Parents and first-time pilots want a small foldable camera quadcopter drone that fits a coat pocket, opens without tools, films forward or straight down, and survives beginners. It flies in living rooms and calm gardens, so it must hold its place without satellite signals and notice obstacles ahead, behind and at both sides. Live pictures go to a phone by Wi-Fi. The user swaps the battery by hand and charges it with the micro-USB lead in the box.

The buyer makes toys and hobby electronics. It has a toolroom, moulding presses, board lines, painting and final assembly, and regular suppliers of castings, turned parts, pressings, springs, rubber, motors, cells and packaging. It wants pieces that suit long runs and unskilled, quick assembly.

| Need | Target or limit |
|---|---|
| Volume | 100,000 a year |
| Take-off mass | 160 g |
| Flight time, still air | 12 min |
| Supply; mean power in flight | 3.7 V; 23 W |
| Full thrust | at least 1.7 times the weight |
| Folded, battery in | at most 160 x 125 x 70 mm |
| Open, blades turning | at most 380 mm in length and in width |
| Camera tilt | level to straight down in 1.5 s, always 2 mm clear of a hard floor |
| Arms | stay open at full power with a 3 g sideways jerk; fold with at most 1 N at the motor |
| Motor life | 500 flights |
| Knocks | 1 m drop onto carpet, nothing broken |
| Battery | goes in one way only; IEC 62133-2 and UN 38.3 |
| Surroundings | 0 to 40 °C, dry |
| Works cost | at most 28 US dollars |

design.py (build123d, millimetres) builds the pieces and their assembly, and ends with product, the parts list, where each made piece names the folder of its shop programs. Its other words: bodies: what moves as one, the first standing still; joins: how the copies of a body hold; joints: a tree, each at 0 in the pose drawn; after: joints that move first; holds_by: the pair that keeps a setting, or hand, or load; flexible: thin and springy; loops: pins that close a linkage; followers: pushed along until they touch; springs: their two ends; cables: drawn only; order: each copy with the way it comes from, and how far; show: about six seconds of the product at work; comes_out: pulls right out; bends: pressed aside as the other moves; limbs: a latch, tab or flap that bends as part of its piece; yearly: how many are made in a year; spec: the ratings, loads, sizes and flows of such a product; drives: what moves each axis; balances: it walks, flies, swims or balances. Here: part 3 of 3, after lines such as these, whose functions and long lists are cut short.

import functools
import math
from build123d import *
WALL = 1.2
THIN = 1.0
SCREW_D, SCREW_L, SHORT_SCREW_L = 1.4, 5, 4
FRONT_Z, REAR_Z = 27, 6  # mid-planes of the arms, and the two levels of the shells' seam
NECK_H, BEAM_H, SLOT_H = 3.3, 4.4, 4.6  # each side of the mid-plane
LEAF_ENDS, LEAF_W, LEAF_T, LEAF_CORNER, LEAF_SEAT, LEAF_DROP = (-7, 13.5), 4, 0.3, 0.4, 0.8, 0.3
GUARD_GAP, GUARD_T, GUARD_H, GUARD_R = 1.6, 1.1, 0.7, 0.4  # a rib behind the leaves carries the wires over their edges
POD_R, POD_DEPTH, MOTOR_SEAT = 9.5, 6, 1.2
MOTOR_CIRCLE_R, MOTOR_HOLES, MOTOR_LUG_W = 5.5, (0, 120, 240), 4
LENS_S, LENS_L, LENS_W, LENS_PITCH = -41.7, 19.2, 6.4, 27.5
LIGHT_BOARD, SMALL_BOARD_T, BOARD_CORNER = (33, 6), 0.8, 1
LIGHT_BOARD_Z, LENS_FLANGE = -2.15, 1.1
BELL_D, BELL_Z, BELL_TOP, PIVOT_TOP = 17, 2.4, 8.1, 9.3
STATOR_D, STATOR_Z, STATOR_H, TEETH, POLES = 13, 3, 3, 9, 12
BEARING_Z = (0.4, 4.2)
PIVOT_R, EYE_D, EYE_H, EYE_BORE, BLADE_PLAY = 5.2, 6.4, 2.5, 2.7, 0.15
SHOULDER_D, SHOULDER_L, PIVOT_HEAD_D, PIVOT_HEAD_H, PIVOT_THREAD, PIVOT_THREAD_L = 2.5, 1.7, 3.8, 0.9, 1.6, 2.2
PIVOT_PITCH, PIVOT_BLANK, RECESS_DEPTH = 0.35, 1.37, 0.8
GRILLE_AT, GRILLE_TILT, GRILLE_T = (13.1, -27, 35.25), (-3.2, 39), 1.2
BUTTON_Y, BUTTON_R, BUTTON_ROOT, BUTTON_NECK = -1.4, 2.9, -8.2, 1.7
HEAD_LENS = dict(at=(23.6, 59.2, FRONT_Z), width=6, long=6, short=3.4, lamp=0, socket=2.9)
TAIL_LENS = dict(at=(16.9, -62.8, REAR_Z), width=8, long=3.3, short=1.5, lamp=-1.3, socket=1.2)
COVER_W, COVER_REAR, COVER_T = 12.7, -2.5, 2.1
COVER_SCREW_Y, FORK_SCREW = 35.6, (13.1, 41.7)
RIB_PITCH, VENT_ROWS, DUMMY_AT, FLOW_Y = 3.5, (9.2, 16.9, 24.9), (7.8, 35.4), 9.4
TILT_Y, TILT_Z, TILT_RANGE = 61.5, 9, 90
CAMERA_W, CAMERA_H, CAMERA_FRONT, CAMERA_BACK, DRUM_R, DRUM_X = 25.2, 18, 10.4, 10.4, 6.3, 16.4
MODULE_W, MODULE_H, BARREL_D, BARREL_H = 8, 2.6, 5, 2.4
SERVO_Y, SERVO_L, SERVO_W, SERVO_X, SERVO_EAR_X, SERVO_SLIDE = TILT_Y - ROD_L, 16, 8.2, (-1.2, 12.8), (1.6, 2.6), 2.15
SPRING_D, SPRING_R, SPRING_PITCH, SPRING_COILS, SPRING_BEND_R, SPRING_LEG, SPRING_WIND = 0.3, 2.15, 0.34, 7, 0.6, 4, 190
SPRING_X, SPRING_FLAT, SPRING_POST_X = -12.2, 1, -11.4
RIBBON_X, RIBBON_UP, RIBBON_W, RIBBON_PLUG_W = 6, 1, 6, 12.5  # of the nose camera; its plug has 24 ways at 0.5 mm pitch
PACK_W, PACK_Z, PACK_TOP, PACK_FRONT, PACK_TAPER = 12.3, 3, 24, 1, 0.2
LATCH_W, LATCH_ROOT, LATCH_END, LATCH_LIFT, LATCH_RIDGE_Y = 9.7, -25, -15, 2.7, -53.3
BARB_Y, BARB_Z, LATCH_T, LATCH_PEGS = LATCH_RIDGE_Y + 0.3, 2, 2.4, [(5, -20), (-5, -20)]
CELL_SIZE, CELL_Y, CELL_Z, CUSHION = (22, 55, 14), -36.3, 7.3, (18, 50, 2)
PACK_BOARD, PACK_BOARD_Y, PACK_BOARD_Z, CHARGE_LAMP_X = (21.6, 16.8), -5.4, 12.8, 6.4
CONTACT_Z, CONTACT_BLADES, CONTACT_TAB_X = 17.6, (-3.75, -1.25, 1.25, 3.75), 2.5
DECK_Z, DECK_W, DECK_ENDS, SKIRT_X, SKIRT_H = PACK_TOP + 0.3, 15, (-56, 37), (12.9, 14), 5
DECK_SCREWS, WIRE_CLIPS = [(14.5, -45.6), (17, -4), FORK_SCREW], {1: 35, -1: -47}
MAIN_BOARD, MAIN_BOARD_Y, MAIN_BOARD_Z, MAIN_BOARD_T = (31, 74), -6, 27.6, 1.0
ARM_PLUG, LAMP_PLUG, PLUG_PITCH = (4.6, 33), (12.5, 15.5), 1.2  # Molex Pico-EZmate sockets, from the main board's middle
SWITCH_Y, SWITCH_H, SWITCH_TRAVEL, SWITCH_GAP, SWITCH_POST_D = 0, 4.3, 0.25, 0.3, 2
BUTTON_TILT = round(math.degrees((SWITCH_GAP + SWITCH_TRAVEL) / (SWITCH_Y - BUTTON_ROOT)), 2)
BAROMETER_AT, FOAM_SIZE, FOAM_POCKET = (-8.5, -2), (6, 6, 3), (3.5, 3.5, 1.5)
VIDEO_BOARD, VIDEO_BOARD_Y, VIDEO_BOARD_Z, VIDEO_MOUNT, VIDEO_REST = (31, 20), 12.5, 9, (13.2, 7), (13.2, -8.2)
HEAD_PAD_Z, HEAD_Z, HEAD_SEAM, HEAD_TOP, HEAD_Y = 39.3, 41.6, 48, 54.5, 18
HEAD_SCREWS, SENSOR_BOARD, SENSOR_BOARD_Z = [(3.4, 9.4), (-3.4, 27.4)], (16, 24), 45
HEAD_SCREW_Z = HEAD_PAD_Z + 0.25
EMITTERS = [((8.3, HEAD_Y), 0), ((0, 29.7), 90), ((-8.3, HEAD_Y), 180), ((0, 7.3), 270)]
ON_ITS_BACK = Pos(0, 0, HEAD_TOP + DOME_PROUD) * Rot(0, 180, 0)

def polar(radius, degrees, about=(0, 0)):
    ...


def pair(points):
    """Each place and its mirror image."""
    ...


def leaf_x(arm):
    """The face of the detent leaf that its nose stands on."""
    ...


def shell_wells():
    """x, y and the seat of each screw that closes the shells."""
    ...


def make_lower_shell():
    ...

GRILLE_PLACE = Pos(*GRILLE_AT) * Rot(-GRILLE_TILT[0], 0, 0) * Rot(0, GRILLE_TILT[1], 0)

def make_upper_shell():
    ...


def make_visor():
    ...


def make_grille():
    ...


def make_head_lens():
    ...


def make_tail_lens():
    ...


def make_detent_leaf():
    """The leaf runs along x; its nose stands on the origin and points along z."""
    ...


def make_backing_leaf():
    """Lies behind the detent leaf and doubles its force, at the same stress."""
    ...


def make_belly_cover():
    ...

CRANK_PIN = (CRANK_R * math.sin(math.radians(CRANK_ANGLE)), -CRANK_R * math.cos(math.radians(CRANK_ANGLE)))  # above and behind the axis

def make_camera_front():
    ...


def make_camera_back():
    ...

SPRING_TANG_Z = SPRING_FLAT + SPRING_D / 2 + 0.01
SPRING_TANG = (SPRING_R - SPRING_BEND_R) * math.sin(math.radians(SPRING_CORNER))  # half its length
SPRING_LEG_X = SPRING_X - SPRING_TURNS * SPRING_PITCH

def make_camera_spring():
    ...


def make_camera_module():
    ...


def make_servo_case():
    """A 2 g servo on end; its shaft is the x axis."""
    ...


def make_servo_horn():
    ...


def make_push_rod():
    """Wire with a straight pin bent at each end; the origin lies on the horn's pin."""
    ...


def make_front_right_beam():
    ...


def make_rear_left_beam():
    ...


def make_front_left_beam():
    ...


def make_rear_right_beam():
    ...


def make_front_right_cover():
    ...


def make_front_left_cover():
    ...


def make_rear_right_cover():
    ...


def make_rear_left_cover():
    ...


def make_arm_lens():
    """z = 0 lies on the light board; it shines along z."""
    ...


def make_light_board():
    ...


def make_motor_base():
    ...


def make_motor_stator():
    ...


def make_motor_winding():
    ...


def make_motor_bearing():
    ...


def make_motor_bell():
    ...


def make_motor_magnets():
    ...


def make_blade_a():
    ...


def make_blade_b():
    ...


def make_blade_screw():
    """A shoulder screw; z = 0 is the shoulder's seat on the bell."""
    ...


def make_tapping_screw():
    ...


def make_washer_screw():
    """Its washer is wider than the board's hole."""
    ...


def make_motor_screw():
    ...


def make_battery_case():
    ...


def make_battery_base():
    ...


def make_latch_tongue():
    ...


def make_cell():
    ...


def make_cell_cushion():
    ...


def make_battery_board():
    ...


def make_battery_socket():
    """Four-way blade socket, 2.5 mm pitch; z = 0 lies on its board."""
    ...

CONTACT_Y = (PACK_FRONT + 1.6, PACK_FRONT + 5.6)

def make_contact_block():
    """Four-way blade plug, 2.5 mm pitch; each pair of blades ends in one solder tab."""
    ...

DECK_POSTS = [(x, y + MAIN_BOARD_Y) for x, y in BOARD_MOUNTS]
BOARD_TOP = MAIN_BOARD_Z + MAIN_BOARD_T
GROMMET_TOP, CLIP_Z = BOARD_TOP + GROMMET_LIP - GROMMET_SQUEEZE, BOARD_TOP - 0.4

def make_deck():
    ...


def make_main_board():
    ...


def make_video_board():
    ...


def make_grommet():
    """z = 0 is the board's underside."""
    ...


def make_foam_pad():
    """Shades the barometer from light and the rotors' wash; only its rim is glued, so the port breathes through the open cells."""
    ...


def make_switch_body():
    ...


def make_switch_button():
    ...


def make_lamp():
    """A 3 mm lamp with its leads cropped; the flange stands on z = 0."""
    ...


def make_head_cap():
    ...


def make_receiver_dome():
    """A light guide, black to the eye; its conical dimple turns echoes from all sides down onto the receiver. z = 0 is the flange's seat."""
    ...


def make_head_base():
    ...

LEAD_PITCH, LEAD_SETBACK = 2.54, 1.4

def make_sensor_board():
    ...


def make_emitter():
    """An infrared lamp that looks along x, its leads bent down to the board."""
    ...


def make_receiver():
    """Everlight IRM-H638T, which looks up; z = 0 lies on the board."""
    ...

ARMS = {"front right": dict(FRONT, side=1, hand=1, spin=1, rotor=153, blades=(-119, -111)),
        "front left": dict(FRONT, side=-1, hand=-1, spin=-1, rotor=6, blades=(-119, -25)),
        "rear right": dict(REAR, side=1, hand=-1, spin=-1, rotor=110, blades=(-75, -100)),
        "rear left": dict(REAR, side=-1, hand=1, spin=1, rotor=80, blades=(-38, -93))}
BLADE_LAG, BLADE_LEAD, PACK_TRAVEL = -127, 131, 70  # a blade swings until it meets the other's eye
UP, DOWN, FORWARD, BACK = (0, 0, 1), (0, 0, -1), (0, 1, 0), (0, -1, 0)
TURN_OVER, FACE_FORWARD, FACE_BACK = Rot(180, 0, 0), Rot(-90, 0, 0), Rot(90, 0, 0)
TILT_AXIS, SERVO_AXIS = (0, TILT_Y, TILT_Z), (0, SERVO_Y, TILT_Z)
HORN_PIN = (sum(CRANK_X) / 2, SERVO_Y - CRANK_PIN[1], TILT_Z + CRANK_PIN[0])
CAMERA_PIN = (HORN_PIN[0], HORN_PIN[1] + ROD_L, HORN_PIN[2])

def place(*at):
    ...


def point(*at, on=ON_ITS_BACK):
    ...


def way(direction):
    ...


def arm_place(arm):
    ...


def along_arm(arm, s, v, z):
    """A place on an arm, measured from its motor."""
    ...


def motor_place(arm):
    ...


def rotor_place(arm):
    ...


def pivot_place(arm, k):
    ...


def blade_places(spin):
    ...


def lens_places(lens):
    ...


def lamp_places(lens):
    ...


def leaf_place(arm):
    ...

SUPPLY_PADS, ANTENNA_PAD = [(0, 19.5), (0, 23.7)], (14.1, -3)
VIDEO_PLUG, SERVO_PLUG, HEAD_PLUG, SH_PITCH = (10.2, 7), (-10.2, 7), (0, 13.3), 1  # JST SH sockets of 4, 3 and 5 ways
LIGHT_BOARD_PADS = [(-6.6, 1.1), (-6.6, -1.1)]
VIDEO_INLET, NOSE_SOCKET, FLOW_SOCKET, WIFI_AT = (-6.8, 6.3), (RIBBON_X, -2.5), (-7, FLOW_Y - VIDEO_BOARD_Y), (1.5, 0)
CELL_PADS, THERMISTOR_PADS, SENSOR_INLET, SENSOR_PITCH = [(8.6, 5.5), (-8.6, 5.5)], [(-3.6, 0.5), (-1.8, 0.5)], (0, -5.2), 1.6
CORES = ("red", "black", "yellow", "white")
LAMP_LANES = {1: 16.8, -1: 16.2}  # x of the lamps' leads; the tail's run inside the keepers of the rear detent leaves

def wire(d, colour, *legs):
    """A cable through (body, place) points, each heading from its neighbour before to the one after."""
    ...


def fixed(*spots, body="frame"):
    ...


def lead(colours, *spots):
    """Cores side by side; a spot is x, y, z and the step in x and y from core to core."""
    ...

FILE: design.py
def arm_wires(name, arm):
    """Three phases and the light's two leads: along the beam, round the hub, over the guard, through a loop that pays out the 10 mm which folding winds on, and by a clip to their plug."""
    body, side, end, wires = f"{name} arm", arm["side"], arm["end"], []

    def on(s, v, z):
        return body, point(0, 0, 0, on=along_arm(arm, s, v, z))

    def round_hub(holder, angle, r, z):
        u, v = polar(r, angle)
        return holder, point(u, arm["hand"] * v, z, on=arm_place(arm))

    # Each wire's lane (outward, up), and its way in the plug from the middle one
    lanes = [(0, 0.38, -1), (0, 1.05, 0), (0, 1.72, 1), (0.62, 0.7, 2), (0.62, 1.4, -2)]
    for k, (out, z, pin) in enumerate(lanes):
        if k < 3:
            v = 0.9 * (k - 1)
            start = [on(-5.6, v, MOTOR_SEAT + 2.3), on(-6.6, v, MOTOR_SEAT), on(-7.6, v, -0.7), on(-10.5, v + 0.6, -0.9), on(-20, 1.8 + out, z - 0.6), on(-28, 2.5 + out, z - 0.2), on(-42, 2.7 + out, z)]
        else:
            s, v = LIGHT_BOARD_PADS[k - 3]
            start = [on(LENS_S + s, -arm["hand"] * v, LIGHT_BOARD_Z + SMALL_BOARD_T), on(LENS_S + s - 0.4, 1.6 - arm["hand"] * v / 2, z - 0.6)]
        neck = [on(-56, 2.7 + out, z), on(-64, 2.2 + out, z)]
        if arm["crank"]:
            neck += [on(-78, 1.4 + out, z), round_hub(body, 45, 8.2 + out, z), round_hub(body, 78, 5 + out, z)]
        else:
            neck += [round_hub(body, 17, 8.4 + out, z), round_hub(body, 48, 4.6 + out, z), round_hub(body, 78, 4.5 + out, z)]
        hub = [round_hub("frame", 112, 4.5 + out, z)]
        y, clip_x, clip_y = arm["hinge"][1], ARM_PLUG[0] + 0.27 - out, WIRE_CLIPS[end]
        over_guard = (leaf_x(arm) - GUARD_GAP - GUARD_T / 2, y + end * (0.8 + out), arm["z"] + GUARD_H + z + 0.4)
        if end > 0:
            loop = [(14.4, y + 3.5 + out, CLIP_Z + z + 0.6), (10.6, y + 9 + out, CLIP_Z + z + 0.4), (clip_x + 1.2, y + 8 + out, CLIP_Z + z), (clip_x, y + 1, CLIP_Z + z)]
        else:
            loop = [(15.2 + out, y + 1 - z, 11.5), (15.6 + out, y - 3.4 - z, 15), (15.8 + out, y - 3.6 - z, 19.5), (15.6 + out, y + 1.4 - z, 23), (14.6 + out, y + 0.4 - z, 27),
                    (10.5, y - 3.8 - out, CLIP_Z + z), (clip_x + 1.2, y - 3.2 - out, CLIP_Z + z)]
        inside = [over_guard, *loop, *((clip_x, clip_y + end * reach, CLIP_Z + z) for reach in (1.5, -0.9))]
        plug = [(side * ARM_PLUG[0] + end * pin * PLUG_PITCH, MAIN_BOARD_Y + end * (ARM_PLUG[1] + reach), BOARD_TOP + 0.9) for reach in (3, 1)]
        legs = [*start, *neck, *hub, *fixed(*[(side * p[0], *p[1:]) for p in inside], *plug)]
        wires.append(wire(0.7 if k < 3 else 0.5, ("black", "blue", "yellow", "red", "black")[k], *legs))
    return wires


def lamp_wires(arm):
    """The two leads of the head or tail lamp nearest that arm, along the main board's edge to their plug."""
    side, end, wires = arm["side"], arm["end"], []
    lamp = lamp_places(HEAD_LENS if end > 0 else TAIL_LENS)[side < 0]
    for k, lead in enumerate((LEAD_PITCH / 2, -LEAD_PITCH / 2)):
        x, y = LAMP_LANES[end] + 0.6 * k, MAIN_BOARD_Y + end * LAMP_PLUG[1] + side * PLUG_PITCH * (k - 0.5)
        if end > 0:
            inside = [(23.2, 52, FRONT_Z + 1 + k), (20.5, 49.4, FRONT_Z + 3.6 + k), (x, 44, BOARD_TOP + 4.2), (x, 36, BOARD_TOP + 3.6), (x, 24, BOARD_TOP + 1.2)]
        else:
            inside = [(14.9 + 0.6 * k, -55.6, 10.5), (x, -57.4, 16), (x + 0.2, -56, 22), (x + 0.6, -49, 27), (x, -40, BOARD_TOP - 0.6), (x, -30, BOARD_TOP)]
        inside += [(x, y + end * 2.6, BOARD_TOP + 0.8), (LAMP_PLUG[0] + 2.8, y, BOARD_TOP + 0.9), (LAMP_PLUG[0] + 1, y, BOARD_TOP + 0.9)]
        start = [("frame", point(0, lead, z, on=lamp)) for z in (-1.3, -2.4)]
        wires.append(wire(0.5, ("red", "black")[k], *start, *fixed(*[(side * p[0], *p[1:]) for p in inside])))
    return wires

def harness():
    video_top, socket_top, cell_front = VIDEO_BOARD_Z + SMALL_BOARD_T, BOARD_TOP + 2.7, CELL_Y + CELL_SIZE[1] / 2
    cables = [cable for name, arm in ARMS.items() for cable in (*arm_wires(name, arm), *lamp_wires(arm))]
    for colour, side, (_, y) in zip(("red", "black"), (1, -1), SUPPLY_PADS):
        x, y0, y1, z0 = side * CONTACT_TAB_X, CONTACT_Y[1] + 0.8, MAIN_BOARD_Y + y, CONTACT_Z + 1.2
        bow = [(x * (1 - angle / 90), y0 + (y1 - y0) * math.sin(math.radians(angle)), MAIN_BOARD_Z - (MAIN_BOARD_Z - z0) * math.cos(math.radians(angle))) for angle in (0, 22, 45, 68, 90)]
        cables.append(wire(1.8, colour, *fixed(*bow)))
    for d, colours, pads in ((1.5, ("red", "black"), CELL_PADS), (0.5, ("white", "white"), [(-x, z) for x, z in THERMISTOR_PADS])):
        cables += [wire(d, colour, *fixed((x, cell_front, PACK_BOARD_Z + z), (x, PACK_BOARD_Y - SMALL_BOARD_T, PACK_BOARD_Z + z), body="battery")) for colour, (x, z) in zip(colours, pads)]

    def up_the_side(plug):
        """From under the deck's skirt, past the main board's edge and down into an upright socket."""
        side, x, y = math.copysign(1, plug[0]), plug[0], MAIN_BOARD_Y + plug[1]
        return [(side * 13, y + 11, DECK_Z - SKIRT_H - 1.8, 0, 0.6), (side * 16.3, y + 7, DECK_Z - 3, 0, 0.6), (side * 16.5, y + 2, BOARD_TOP + 1, 0, 0.6), (side * 14.2, y, socket_top + 3.2, 0, 0.7),
                (x + side * 0.8, y, socket_top + 3.2, 0, 0.9), (x, y, socket_top, 0, 1)]

    inlet_x, inlet_y = VIDEO_INLET[0], VIDEO_BOARD_Y + VIDEO_INLET[1]
    nose_y, over_servo = VIDEO_BOARD_Y + NOSE_SOCKET[1], DECK_Z - 2.2
    cables += [
        *lead(CORES, (inlet_x, inlet_y, video_top + 2.7, 1, 0), (inlet_x + 0.3, inlet_y - 0.8, video_top + 5.6, 0.7, 0.3), (inlet_x + 3.5, 14.6, 16.2, 0.3, 0.55), (4, 13.4, 15.6, 0, 0.6), *up_the_side(VIDEO_PLUG)),
        # The servo's socket has its first way foremost: brown is ground, red the supply and orange the signal
        *lead(("orange", "red", "brown"), (SERVO_X[0], SERVO_Y, 19, 0, 0.6), (-4, SERVO_Y - 0.4, 19.4, 0, 0.6), (-8.4, SERVO_Y - 3.5, 19.4, -0.4, 0.45), (-10.6, 19, 18, -0.5, 0.35), *up_the_side(SERVO_PLUG)),
        *lead(CORES, (HEAD_PLUG[0] + SH_PITCH / 2, MAIN_BOARD_Y + HEAD_PLUG[1], socket_top, SH_PITCH, 0), (0, MAIN_BOARD_Y + HEAD_PLUG[1] + 2, 34.2, 0.7, 0), (0, HEAD_Y, 33.4, 0.6, 0), (0, HEAD_Y + 14, 33, 0.6, 0), (0, HEAD_Y + 17, 35, 0.6, 0),
              (0, HEAD_Y + 14, 37, 0.6, 0), (0, HEAD_Y + 2, 37, 0.6, 0), (0, HEAD_Y - 0.8, 39.4, 0.7, 0), (0, HEAD_Y - 1.8, HEAD_Z + THIN, 0.8, 0),
              (SENSOR_INLET[0], HEAD_Y + SENSOR_INLET[1] + 0.5, SENSOR_BOARD_Z - 1.1, SENSOR_PITCH, 0), (SENSOR_INLET[0], HEAD_Y + SENSOR_INLET[1], SENSOR_BOARD_Z, SENSOR_PITCH, 0)),
        # Ribbons, by their thickness, each in one plane; the nose camera's has a loop for the tilt and passes over the servo, the other goes round the video board's edge
        wire(0.3, "amber", *fixed((RIBBON_X / 2, TILT_Y + CAMERA_FRONT - 1.6 - MODULE_H, TILT_Z), (RIBBON_X, TILT_Y - 3, TILT_Z + RIBBON_UP), (RIBBON_X, TILT_Y - CAMERA_BACK, TILT_Z + RIBBON_UP), body="camera"),
             *fixed(*[(RIBBON_X, y, z) for y, z in ((48.4, TILT_Z + 2), (48.2, 17.5), (46, 20), (44, 17.5), (43.8, 13), (41.8, 11.4), (39.2, 13.6), (37, 18.5), (34.4, over_servo), (25, over_servo),
                                                    (23.4, 19), (22.4, 13), (nose_y + 9, video_top + 1), (nose_y + 3, video_top + 0.9))])),
        wire(0.3, "amber", *fixed(*[(x, FLOW_Y, z) for x, z in ((-2, COVER_T + MODULE_H), (-6, COVER_T + MODULE_H + 0.4), (-13.5, VIDEO_BOARD_Z - 3.2), (-17.3, VIDEO_BOARD_Z - 0.6), (-16.2, video_top + 1),
                                                                (FLOW_SOCKET[0] - 3, video_top + 0.9))])),
        wire(0.6, "grey", *fixed((ANTENNA_PAD[0], MAIN_BOARD_Y + ANTENNA_PAD[1], BOARD_TOP), (ANTENNA_PAD[0] - 0.6, MAIN_BOARD_Y + ANTENNA_PAD[1], BOARD_TOP + 2), (9.5, -14, BOARD_TOP + 4.2), (6, -37, BOARD_TOP + 4))),
        wire(0.8, "grey", *fixed(*[(WIFI_AT[0] + x, VIDEO_BOARD_Y + y, z) for x, y, z in ((5, 4, VIDEO_BOARD_Z - 2.2), (8, 2.5, VIDEO_BOARD_Z - 2.9), (12.5, 1, VIDEO_BOARD_Z - 2.6), (15.6, 1, VIDEO_BOARD_Z + 1),
                                                                                          (15.4, -3, 15), (15, -12, 16))]))]
    return cables


# ================================================================ mechanism
def arm_bodies():
    """What moves as one on each arm, and the number that each arm's copies carry."""
    bodies, count = {}, {1: 0, -1: 0}
    for n, (name, arm) in enumerate(ARMS.items(), 1):
        bodies[f"{name} arm"] = [f"{name.capitalize()} beam-1", f"{name.capitalize()} cover-1", *copies("Arm lens", n), *copies("Light board", n), *copies("Arm screw", n, 2), *copies("Motor screw", n, 3),
                                 *copies("Motor base", n), *copies("Motor stator", n), *copies("Motor winding", n), *copies("Motor bearing", n, 2)]
        bodies[f"{name} rotor"] = [*copies("Motor bell", n), *copies("Motor magnets", n), *copies("Blade screw", n, 2)]
        count[arm["spin"]] += 1
        for k, blade in enumerate(copies("Blade A" if arm["spin"] > 0 else "Blade B", count[arm["spin"]], 2), 1):
            bodies[f"{name} blade {k}"] = [blade]
    return bodies


def copies(piece, n, each=1):
    """The nth set of copies of a piece."""
    return [f"{piece}-{(n - 1) * each + k + 1}" for k in range(each)]


def rotor_pose(name, arm, stowed):
    """Joint values that lay the blades back along the arm, or open them."""
    splay = arm["hand"] * (16 if arm["end"] < 0 else 4)
    swings = (90 - splay, -90 - splay) if stowed else (0, 0)
    return {f"{name} blade {k + 1}": swing - arm["blades"][k] for k, swing in enumerate(swings)}


def parked(name, arm, turns=0):
    return {f"{name} rotor": (arm["spin"] * (90 - arm["rotor"])) % 360 + 360 * turns}


def arm_joints():
    # The blades are laid back by hand before an arm is folded, but lock nothing: only the detent holds a fold, and only spin holds a blade out
    joints = []
    for n, (name, arm) in enumerate(ARMS.items(), 1):
        joints.append({"name": f"{name} fold", "type": "hinge", "on": "frame", "moves": f"{name} arm", "at": point(0, 0, 0, on=arm_place(arm)), "axis": way((0, 0, -arm["hand"])), "range": [0, arm["fold"]],
                       "after": {**parked(name, arm), **rotor_pose(name, arm, True)}, "holds_by": [f"Detent leaf-{n}", f"{name.capitalize()} cover-1"]})
        joints.append({"name": f"{name} rotor", "type": "hinge", "on": f"{name} arm", "moves": f"{name} rotor", "at": point(0, 0, STATOR_Z, on=motor_place(arm)), "axis": way((0, 0, arm["spin"]))})
        joints += [{"name": f"{name} blade {k + 1}", "type": "hinge", "on": f"{name} rotor", "moves": f"{name} blade {k + 1}", "at": point(0, 0, 1, on=pivot_place(arm, k)), "axis": way(UP),
                    "range": sorted(arm["spin"] * end - swing for end in (BLADE_LAG, BLADE_LEAD)), "after": {f"{name} blade {2 - k}": -arm["blades"][1 - k]}, "holds_by": "load"}
                   for k, swing in enumerate(arm["blades"])]
    return joints


def for_all_arms(values):
    return {joint: value for name, arm in ARMS.items() for joint, value in values(name, arm).items()}


def put(what, direction=None, travel=30):
    step = {"put": [what] if isinstance(what, str) else what}
    return {**step, "from": way(direction), "travel": travel} if direction else step


def put_along(what, *moves):
    return {"put": [what] if isinstance(what, str) else what, "path": [way(move) for move in moves]}


def arm_groups(n, name):
    """The motor is screwed to the open beam and its leads are laid in, before the cover closes the arm."""
    motor = [*copies("Motor base", n), *copies("Motor stator", n), *copies("Motor winding", n), *copies("Motor bearing", n, 2), *copies("Motor bell", n), *copies("Motor magnets", n)]
    *through_cover, first = copies("Motor screw", n, len(MOTOR_HOLES))
    return [{"group": f"{name} cover", "steps": [put(f"{name.capitalize()} cover-1"), put(copies("Arm lens", n), UP), put(copies("Light board", n), UP)]},
            {"group": f"{name} arm", "steps": [put(f"{name.capitalize()} beam-1"), put(motor, UP), put(first, DOWN), put(f"@{name} cover", DOWN), put(copies("Arm screw", n, 2), DOWN), put(through_cover, DOWN, 45)]}]


def assembly_order():
    bodies = arm_bodies()
    return [
        put("Lower shell-1"),
        # The rod goes backward through the open camera, and the front half shuts its pin in
        {"group": "camera front", "steps": [put("Camera front-1"), put("Camera module-1", BACK)]},
        {"group": "fork", "steps": [put("Belly cover-1"), put("Camera module-2", UP), put_along("Camera back-1", (0, -2.1, 0), (0, 0, 30)), put_along("Camera spring-1", (4, 0, 0), (0, 20, 0)),
                                    put_along("Push rod-1", (0, 1.5, 0), (0, 0, round(RIBBON_UP - CRANK_PIN[0], 2)), (0, 50, 0)), put("@camera front", FORWARD)]},
        put_along("@fork", (0, 2.1, 0), (0, 0, -4), (0, 16, 0), (0, 0, -30)), put([*copies("Fork screw", 1, 2), "Cover screw-1"], DOWN),
        # The servo slides sideways onto the rod's other pin; both ribbons are then latched from above
        put("Video board-1", UP), put(copies("Board screw", 1, 2), UP), put_along(["Servo case-1", "Servo horn-1"], (SERVO_SLIDE, 0, 0), (0, 0, 35)),
        # The supply leads are soldered on the bench; all that reaches the main board later has a plug
        {"group": "main board", "steps": [put("Main board-1"), put(["Switch body-1", "Switch button-1"], UP), put("Foam pad-1", UP), put(copies("Grommet", 1, 4), UP)]},
        {"group": "deck", "steps": [put("Deck-1"), put("Contact block-1", DOWN), put("@main board", UP), put(copies("Grommet screw", 1, 4), UP)]},
        put("@deck", UP, 35), put(copies("Deck screw", 1, 2 * len(DECK_SCREWS)), UP), *[put(copies(leaf, 1, len(ARMS)), UP, 35) for leaf in ("Backing leaf", "Detent leaf")],
        *[step for n, lens in enumerate(("Head lens-1", "Head lens-2", "Tail lens-1", "Tail lens-2"), 1)
          for step in ({"group": f"lamp {n}", "steps": [put(lens), put(f"Lamp-{n}", BACK if n < 3 else FORWARD)]}, put(f"@lamp {n}", UP, 35))],
        *[step for n, name in enumerate(ARMS, 1) for step in (*arm_groups(n, name), put(f"@{name} arm", UP, 70))],
        {"group": "sensor board", "steps": [put("Sensor board-1"), put("Infrared receiver-1", UP), put(copies("Infrared emitter", 1, 4), UP)]},
        {"group": "head cap", "steps": [put("Head cap-1"), put("Receiver dome-1", DOWN)]},
        {"group": "obstacle head", "steps": [put("Head base-1"), put("@sensor board", UP), put("@head cap", UP)]},
        {"group": "top", "steps": [put("Upper shell-1"), put("Visor-1", UP), put(copies("Vent grille", 1, 2), UP), put("@obstacle head", UP), put(copies("Head screw", 1, 2), DOWN, 45)]},
        put("@top", UP, 45), put(copies("Shell screw", 1, 8), DOWN, 45),
        put([bodies[f"{name} blade 1"][0] for name in ARMS], UP), put([bodies[f"{name} blade 2"][0] for name in ARMS], UP), put(copies("Blade screw", 1, 8), UP),
        {"group": "battery board", "steps": [put("Battery board-1"), put("Battery socket-1", FORWARD)]},
        {"group": "battery floor", "steps": [put("Battery base-1"), put("Latch tongue-1", DOWN), put("Cell-1", UP), put("Cell cushion-1", UP)]},
        {"group": "battery", "steps": [put("Battery case-1"), put("@battery board", DOWN), put("@battery floor", DOWN)]},
        put("@battery", BACK, PACK_TRAVEL + 5)]


def moulded(folder, material="ABS", finish="#1b1c1f plastic"):
    return {"folder": folder, "material": material, "finish": finish}


def bought(name, material, finish, grams, **more):
    return {"bought": name, "material": material, "finish": finish, "grams": grams, **more}


def thread(male, d, pitch, at, z0, z1):
    return {"male": male, "d": d, "pitch": pitch, "from": [*at, z0], "to": [*at, z1]}


def tapping_screw(length, finish="nickel steel", head="pan head"):
    return bought(f"thread-forming screw for plastics {SCREW_D} x {length}, {head}, cross recess", "steel", finish, 0.09, threads=[thread(True, SCREW_D, -0.5, (0, 0), 0, -length)])


if __name__ == "__main__":
    arms = list(ARMS.values())
    screw, arm_lens, light_board, leaf, module, lamp = make_tapping_screw(), make_arm_lens(), make_light_board(), make_detent_leaf(), make_camera_module(), make_lamp()
    base, stator, winding, bearing, bell, magnets = make_motor_base(), make_motor_stator(), make_motor_winding(), make_motor_bearing(), make_motor_bell(), make_motor_magnets()
    blade_a, blade_b, blade_screw, motor_screw, washer_screw = make_blade_a(), make_blade_b(), make_blade_screw(), make_motor_screw(), make_washer_screw()
    grille, head_lens, tail_lens, grommet, emitter, backing_leaf = make_grille(), make_head_lens(), make_tail_lens(), make_grommet(), make_emitter(), make_backing_leaf()
    pack_board = place(0, PACK_BOARD_Y - SMALL_BOARD_T, PACK_BOARD_Z) * FACE_FORWARD * Rot(0, 0, 180)
    assembly = Compound(children=[
        ON_ITS_BACK * make_lower_shell(),  # Lower shell-1
        ON_ITS_BACK * make_upper_shell(),  # Upper shell-1
        ON_ITS_BACK * make_belly_cover(),  # Belly cover-1
        ON_ITS_BACK * make_visor(),  # Visor-1
        *[ON_ITS_BACK * at * grille for at in (GRILLE_PLACE, Pos(-GRILLE_AT[0], *GRILLE_AT[1:]) * Rot(-GRILLE_TILT[0], 0, 0) * Rot(0, -GRILLE_TILT[1], 0) * Rot(0, 0, 180))],  # Vent grille
        *[at * head_lens for at in lens_places(HEAD_LENS)],  # Head lens
        *[at * tail_lens for at in lens_places(TAIL_LENS)],  # Tail lens
        *[at * lamp for lens in (HEAD_LENS, TAIL_LENS) for at in lamp_places(lens)],  # Lamp
        *[place(*at) * TURN_OVER * screw for at in shell_wells()],  # Shell screw
        *[place(*at) * TURN_OVER * screw for at in pair([(*FORK_SCREW, TILT_Z - WALL)])],  # Fork screw
        place(0, COVER_SCREW_Y, COVER_T - THIN) * TURN_OVER * screw,  # Cover screw-1
        *[leaf_place(arm) * leaf for arm in arms],  # Detent leaf
        *[leaf_place(arm) * Pos(0, 0, -LEAF_T) * backing_leaf for arm in arms],  # Backing leaf
        arm_place(ARMS["front right"]) * make_front_right_beam(),  # Front right beam-1
        arm_place(ARMS["front right"]) * make_front_right_cover(),  # Front right cover-1
        arm_place(ARMS["front left"]) * make_front_left_beam(),  # Front left beam-1
        arm_place(ARMS["front left"]) * make_front_left_cover(),  # Front left cover-1
        arm_place(ARMS["rear right"]) * make_rear_right_beam(),  # Rear right beam-1
        arm_place(ARMS["rear right"]) * make_rear_right_cover(),  # Rear right cover-1
        arm_place(ARMS["rear left"]) * make_rear_left_beam(),  # Rear left beam-1
        arm_place(ARMS["rear left"]) * make_rear_left_cover(),  # Rear left cover-1
        *[along_arm(arm, LENS_S, 0, LIGHT_BOARD_Z) * TURN_OVER * arm_lens for arm in arms],  # Arm lens
        *[along_arm(arm, LENS_S, 0, LIGHT_BOARD_Z + SMALL_BOARD_T) * TURN_OVER * light_board for arm in arms],  # Light board
        *[along_arm(arm, LENS_S + end * LENS_PITCH / 2, 0, THIN - BEAM_H) * TURN_OVER * screw for arm in arms for end in (-1, 1)],  # Arm screw
        *[along_arm(arm, *polar(MOTOR_CIRCLE_R, angle), -WALL) * TURN_OVER * motor_screw for arm in arms for angle in MOTOR_HOLES],  # Motor screw
        *[motor_place(arm) * base for arm in arms],  # Motor base
        *[motor_place(arm) * stator for arm in arms],  # Motor stator
        *[motor_place(arm) * winding for arm in arms],  # Motor winding
        *[motor_place(arm) * Pos(0, 0, z) * bearing for arm in arms for z in BEARING_Z],  # Motor bearing
        *[rotor_place(arm) * bell for arm in arms],  # Motor bell
        *[rotor_place(arm) * magnets for arm in arms],  # Motor magnets
        *[at * blade_a for at in blade_places(1)],  # Blade A
        *[at * blade_b for at in blade_places(-1)],  # Blade B
        *[pivot_place(arm, k) * blade_screw for arm in arms for k in (0, 1)],  # Blade screw
        place(*TILT_AXIS) * FACE_FORWARD * make_camera_front(),  # Camera front-1
        place(*TILT_AXIS) * FACE_BACK * make_camera_back(),  # Camera back-1
        place(*TILT_AXIS) * make_camera_spring(),  # Camera spring-1
        place(0, TILT_Y + CAMERA_FRONT - 1.6, TILT_Z) * FACE_FORWARD * module,  # Camera module-1
        place(0, FLOW_Y, COVER_T) * TURN_OVER * module,  # Camera module-2
        place(*SERVO_AXIS) * make_servo_case(),  # Servo case-1
        place(*SERVO_AXIS) * make_servo_horn(),  # Servo horn-1
        place(0, *HORN_PIN[1:]) * make_push_rod(),  # Push rod-1
        place(0, VIDEO_BOARD_Y, VIDEO_BOARD_Z) * make_video_board(),  # Video board-1
        *[place(x, VIDEO_BOARD_Y + y, VIDEO_BOARD_Z + SMALL_BOARD_T) * screw for x, y in pair([VIDEO_MOUNT])],  # Board screw
        ON_ITS_BACK * make_deck(),  # Deck-1
        *[place(x, y, DECK_Z + THIN) * screw for x, y in pair(DECK_SCREWS)],  # Deck screw
        ON_ITS_BACK * make_contact_block(),  # Contact block-1
        place(0, MAIN_BOARD_Y, MAIN_BOARD_Z) * make_main_board(),  # Main board-1
        *[place(x, y, MAIN_BOARD_Z) * grommet for x, y in DECK_POSTS],  # Grommet
        *[place(x, y, GROMMET_TOP) * washer_screw for x, y in DECK_POSTS],  # Grommet screw
        place(BAROMETER_AT[0], MAIN_BOARD_Y + BAROMETER_AT[1], BOARD_TOP) * make_foam_pad(),  # Foam pad-1
        place(0, SWITCH_Y, BOARD_TOP) * make_switch_body(),  # Switch body-1
        place(0, SWITCH_Y, BOARD_TOP) * make_switch_button(),  # Switch button-1
        ON_ITS_BACK * make_head_base(),  # Head base-1
        ON_ITS_BACK * make_head_cap(),  # Head cap-1
        place(0, HEAD_Y, HEAD_TOP - THIN) * make_receiver_dome(),  # Receiver dome-1
        place(0, HEAD_Y, SENSOR_BOARD_Z) * make_sensor_board(),  # Sensor board-1
        *[place(*at, HEAD_SEAM) * Rot(0, 0, angle) * emitter for at, angle in EMITTERS],  # Infrared emitter
        place(0, HEAD_Y, SENSOR_BOARD_Z + SMALL_BOARD_T) * make_receiver(),  # Infrared receiver-1
        *[place(x, y, HEAD_SCREW_Z) * TURN_OVER * screw for x, y in HEAD_SCREWS],  # Head screw
        ON_ITS_BACK * make_battery_case(),  # Battery case-1
        ON_ITS_BACK * make_battery_base(),  # Battery base-1
        ON_ITS_BACK * make_latch_tongue(),  # Latch tongue-1
        place(0, CELL_Y, CELL_Z) * make_cell(),  # Cell-1
        place(0, CELL_Y, CELL_Z + CELL_SIZE[2]) * make_cell_cushion(),  # Cell cushion-1
        pack_board * make_battery_board(),  # Battery board-1
        pack_board * Pos(0, CONTACT_Z - PACK_BOARD_Z, SMALL_BOARD_T) * make_battery_socket(),  # Battery socket-1
    ])

MOTOR = "brushless outrunner motor 1303, 4000 KV, 3.7 V, 3.5 A, 9 slots, 12 poles, two ball bearings"
SERVO = "hobby servo 2 g, 3.7 V, plastic gears 250:1, potentiometer, 0.02 N m"
SWITCH = "tactile switch 6 x 6 x 4.3, surface mount, 1.6 N"
SOLDER_MASKS = {"Main": "green", "Video": "black", "Light": "green", "Sensor": "black", "Battery": "green"}
MILKY = dict(material="PC", finish="#f4f2f4 plastic")

product = {
    "name": "Folding camera quadcopter drone",
    "yearly": 100000,
    "pieces": {
        "Lower shell": moulded("lower_shell"),
        "Upper shell": moulded("upper_shell"),
        "Belly cover": moulded("belly_cover"),
        "Visor": moulded("visor", "PC", "#060607 gloss plastic"),
        "Vent grille": moulded("grille", finish="#d8d6d8 plastic"),
        "Head lens": moulded("head_lens", **MILKY),
        "Tail lens": moulded("tail_lens", **MILKY),
        "Arm lens": moulded("arm_lens", **MILKY),
        **{f"{name.capitalize()} {half}": moulded(f"{name} {half}".replace(" ", "_")) for name in ARMS for half in ("beam", "cover")},
        "Blade A": moulded("blade_a", "PA6"),
        "Blade B": moulded("blade_b", "PA6"),
        "Camera front": moulded("camera_front"),
        "Camera back": moulded("camera_back"),
        "Deck": moulded("deck"),
        "Head base": moulded("head_base"),
        "Head cap": moulded("head_cap"),
        "Receiver dome": moulded("receiver_dome", "PC", "#08080a gloss plastic"),
        "Battery case": moulded("battery_case"),
        "Battery base": moulded("battery_base"),
        "Latch tongue": moulded("latch_tongue"),
        "Detent leaf": {"folder": "detent_leaf", "material": "stainless spring steel 301", "finish": "stainless steel", "flexible": True},
        "Backing leaf": {"folder": "backing_leaf", "material": "stainless spring steel 301", "finish": "stainless steel", "flexible": True},
        "Camera spring": {"folder": "camera_spring", "material": "stainless spring steel 301", "finish": "stainless steel", "flexible": True},
        "Push rod": {"folder": "push_rod", "material": "stainless steel 304", "finish": "stainless steel"},
        "Blade screw": {"folder": "blade_screw", "material": "cold-heading steel C10C", "finish": "nickel steel", "threads": [thread(True, PIVOT_THREAD, PIVOT_PITCH, (0, 0), -PIVOT_PITCH, -PIVOT_THREAD_L)]},
        **{f"{name} board": {"folder": f"{name.lower()}_board", "material": "FR4", "finish": f"{mask} plastic"} for name, mask in SOLDER_MASKS.items()},
        "Motor base": bought(MOTOR, "aluminium 6061-T6", "black anodised", 0.6, threads=[thread(False, SCREW_D, 0.3, polar(MOTOR_CIRCLE_R, angle), 0, 2) for angle in MOTOR_HOLES]),
        "Motor stator": bought(MOTOR, "electrical steel M270-35A", "green paint", 1.3),
        "Motor winding": bought(MOTOR, "copper", "copper", 1.1),
        "Motor bearing": bought(MOTOR, "bearing steel 100Cr6", "steel", 0.14),
        "Motor bell": bought(MOTOR, "aluminium and steel", "aluminium", 1.9, threads=[thread(False, PIVOT_THREAD, PIVOT_PITCH, at, PIVOT_TOP, BELL_TOP - 1) for at in pair([(PIVOT_R, 0)])]),
        "Motor magnets": bought(MOTOR, "neodymium", "nickel", 1.1),
        "Motor screw": bought("machine screw M1.4 x 4, pan head, cross recess, with a nylon locking patch", "steel", "blackened steel", 0.08, threads=[thread(True, SCREW_D, 0.3, (0, 0), 0, -4)]),
        **{f"{name} screw": tapping_screw(SCREW_L) for name in ("Cover", "Arm", "Board", "Deck", "Head")},
        **{f"{name} screw": tapping_screw(SCREW_L, "blackened steel") for name in ("Shell", "Fork")},
        "Grommet screw": tapping_screw(SHORT_SCREW_L, head="washer head"),
        "Grommet": bought("anti-vibration grommet, 3 mm bore, for a 4 mm hole in a 1 mm board", "silicone", "blue rubber", 0.05),
        "Foam pad": bought("barometer cap of open-cell foam 6 x 6 x 3, pocket 3.5 x 3.5 x 1.5, adhesive on the rim only", "foam", "black rubber", 0.01),
        "Cell cushion": bought("soft polyurethane foam pad 18 x 50 x 2, self-adhesive", "foam", "black rubber", 0.1),
        "Servo case": bought(SERVO, "ABS", "black plastic", 1.9),
        "Servo horn": bought(SERVO, "acetal (POM)", "white plastic", 0.1),
        "Camera module": bought("camera module 8 x 8, CMOS, fixed focus, with ribbon and plug", "PC", "#0a0c14 gloss plastic", 0.4),
        "Switch body": bought(SWITCH, "PA6", "black plastic", 0.25),
        "Switch button": bought(SWITCH, "acetal (POM)", "grey plastic", 0.03),
        "Lamp": bought("LED 3 mm, 3 V 10 mA", "epoxy", "clear", 0.1),
        "Infrared emitter": bought("infrared LED 3 mm, 940 nm, 1.3 V 20 mA", "epoxy", "#14141c gloss plastic", 0.1),
        "Infrared receiver": bought("infrared receiver IRM-H638T, 38 kHz, 3.3 V, surface mount", "epoxy", "#08080a gloss plastic", 0.1),
        "Cell": bought("lithium polymer pouch cell 142255, 3.7 V, 1.8 Ah, 15 C, with leads and a 10 k thermistor under its wrap", "aluminium foil pouch", "aluminium", 34),
        "Battery socket": bought("battery blade socket, 4 way, 2.5 mm pitch, 7 A a blade", "PA6", "black plastic", 0.7),
        "Contact block": bought("battery blade plug, 4 way, 2.5 mm pitch, 7 A a blade, with solder tabs", "PA6", "black plastic", 0.9),
    },
    "bodies": {"frame": ["Lower shell-1"], **arm_bodies(), "camera": ["Camera front-1", "Camera back-1", "Camera module-1"], "horn": ["Servo horn-1"], "push rod": ["Push rod-1"],
               "battery": ["Battery case-1", "Battery base-1", "Latch tongue-1", "Cell-1", "Cell cushion-1", "Battery board-1", "Battery socket-1"], "switch button": ["Switch button-1"]},
    # The three welds are ultrasonic, and their energy directors are left out; the cell's glue is double-sided tape, and the blade screws' is thread lock
    "joins": [["Visor-1", "Upper shell-1", "glue"], *[[grille, "Upper shell-1", "glue"] for grille in copies("Vent grille", 1, 2)],
              *[join for n, lens in enumerate((*copies("Head lens", 1, 2), *copies("Tail lens", 1, 2)), 1) for join in ([lens, "Lower shell-1", "glue"], [f"Lamp-{n}", lens, "glue"])],
              ["Camera back-1", "Camera front-1", "glue"], ["Camera module-1", "Camera front-1", "glue"], ["Camera module-2", "Belly cover-1", "glue"],
              ["Contact block-1", "Deck-1", "glue"], ["Switch body-1", "Main board-1", "solder"], ["Foam pad-1", "Main board-1", "glue"], ["Head cap-1", "Head base-1", "weld"], ["Receiver dome-1", "Head cap-1", "glue"],
              *[[part, "Sensor board-1", "solder"] for part in (*copies("Infrared emitter", 1, 4), "Infrared receiver-1")],
              *[[screw, f"Motor bell-{n}", "glue"] for n in range(1, len(ARMS) + 1) for screw in copies("Blade screw", n, 2)],
              ["Battery base-1", "Battery case-1", "weld"], ["Latch tongue-1", "Battery base-1", "weld"], ["Cell-1", "Battery base-1", "glue"], ["Cell cushion-1", "Cell-1", "glue"],
              ["Battery socket-1", "Battery board-1", "solder"]],
    "joints": [
        *arm_joints(),
        {"name": "tilt servo", "type": "hinge", "on": "frame", "moves": "horn", "at": point(*SERVO_AXIS), "axis": way((-1, 0, 0)), "range": [0, TILT_RANGE]},
        {"name": "rod pin", "type": "hinge", "on": "horn", "moves": "push rod", "at": point(*HORN_PIN), "axis": way((1, 0, 0))},
        {"name": "camera tilt", "type": "hinge", "on": "frame", "moves": "camera", "at": point(*TILT_AXIS), "axis": way((-1, 0, 0))},
        {"name": "battery slide", "type": "slide", "on": "frame", "moves": "battery", "at": point(0, CELL_Y, CELL_Z), "axis": way(BACK), "range": [0, PACK_TRAVEL], "comes_out": True,
         "after": {"battery latch": LATCH_LIFT}, "holds_by": ["battery latch", "Lower shell-1"]},
        {"name": "power switch", "type": "slide", "on": "frame", "moves": "switch button", "at": point(0, SWITCH_Y, BOARD_TOP + SWITCH_H), "axis": way(DOWN), "range": [0, SWITCH_TRAVEL]}],
    "loops": [{"between": ["push rod", "camera"], "at": point(*CAMERA_PIN), "axis": way((1, 0, 0))}],
    "limbs": [{"name": "battery latch", "of": "Latch tongue-1", "box": [[-LATCH_W - 0.5, -69, 0], [LATCH_W + 0.5, LATCH_ROOT, PACK_Z + LATCH_T + 0.1]], "at": point(0, LATCH_ROOT, PACK_Z + LATCH_T / 2), "axis": way((-1, 0, 0)), "range": [0, LATCH_LIFT]},
              {"name": "power button", "of": "Upper shell-1", "box": [[-BUTTON_R - 0.02, BUTTON_ROOT, BOARD_TOP], [BUTTON_R + 0.02, BUTTON_Y + BUTTON_R + 0.02, HEAD_Z + 1]], "at": point(0, BUTTON_ROOT, 40.5), "axis": way((-1, 0, 0)), "range": [0, BUTTON_TILT]}],
    "followers": [{"joint": "power switch", "between": ["Switch button-1", "power button"], "toward": -1}],
    "bends": [[f"Detent leaf-{n}", f"{name.capitalize()} cover-1"] for n, (name, arm) in enumerate(ARMS.items(), 1) if arm["hand"] > 0],
    "springs": [{"copy": "Camera spring-1", "from": ["frame", point(SPRING_X, TILT_Y + SPRING_TANG, TILT_Z + SPRING_TANG_Z)], "to": ["camera", point(SPRING_LEG_X, TILT_Y - SPRING_LEG, TILT_Z + SPRING_R)]}],
    # A rotor's speed is the motor's under a light load: with its blades it hovers at 6,200 rpm, and peak torque turns it at 8,600 rpm, for 1.9 times the weight
    "drives": [*[{"joint": f"{name} rotor", "by": [f"Motor stator-{n}", f"Motor bell-{n}"], "rated": 0.005, "peak": 0.008, "speed": 72000} for n, name in enumerate(ARMS, 1)],
               {"joint": "tilt servo", "by": ["Servo case-1", "Servo horn-1"], "rated": 0.01, "peak": 0.02, "speed": 60}],
    "balances": True,
    # It is charged through its own USB socket, with the battery slid out; its thermistor stops the charge at 45 C.
    # 3.7 V unswitched: four bridges with their gate drivers, held off while the craft is off; 3.5 A each at peak, by three 28 AWG phases in each arm's 5-way plug.
    # The flight controller stops them on command, stall or lost signal.
    # 3.7 V through a switch and a 1.1 A resettable fuse, 0.7 A: tilt servo (3-way plug) and video board (4-way plug).
    # 3.7 V through a switch and a 0.35 A resettable fuse, 0.16 A: arm lights (32 AWG pairs in the arms' plugs) and lamps (2-way plugs).
    # 3.3 V from the main board's regulator, 0.15 A, which the power button starts and the controller holds on: controllers, inertial sensor, barometer, radio with its wire antenna, obstacle head (5-way plug with one way empty, so that it fits no other socket).
    # 3.3 V from the video board's buck-boost converter, good down to 2.5 V, and 2.8 and 1.2 V from that, 0.35 A: Wi-Fi module with its antenna, and both cameras on their ribbons.
    "cables": harness(),
    "order": assembly_order(),
    "show": [{"move": {"power button": BUTTON_TILT}, "seconds": 0.2}, {"move": {"power button": 0}, "seconds": 0.1}, {"light": True, "seconds": 0.1},
             {"move": for_all_arms(lambda name, arm: {**rotor_pose(name, arm, False), **parked(name, arm)}), "seconds": 0.7},
             {"move": {**for_all_arms(lambda name, arm: parked(name, arm, 3)), "tilt servo": TILT_RANGE}, "seconds": 1.5, "steady": True},
             {"move": {**for_all_arms(lambda name, arm: parked(name, arm, 6)), "tilt servo": 0}, "seconds": 1.5, "steady": True},
             {"move": for_all_arms(lambda name, arm: rotor_pose(name, arm, True)), "seconds": 0.6},
             {"move": {f"{name} fold": arm["fold"] for name, arm in ARMS.items() if arm["end"] < 0}, "seconds": 0.8},
             {"move": {f"{name} fold": arm["fold"] for name, arm in ARMS.items() if arm["end"] > 0}, "seconds": 0.8}],
    "spec": {"grams": 160, "volts": 3.7, "watts": 23, "run_hours": 0.2},
}
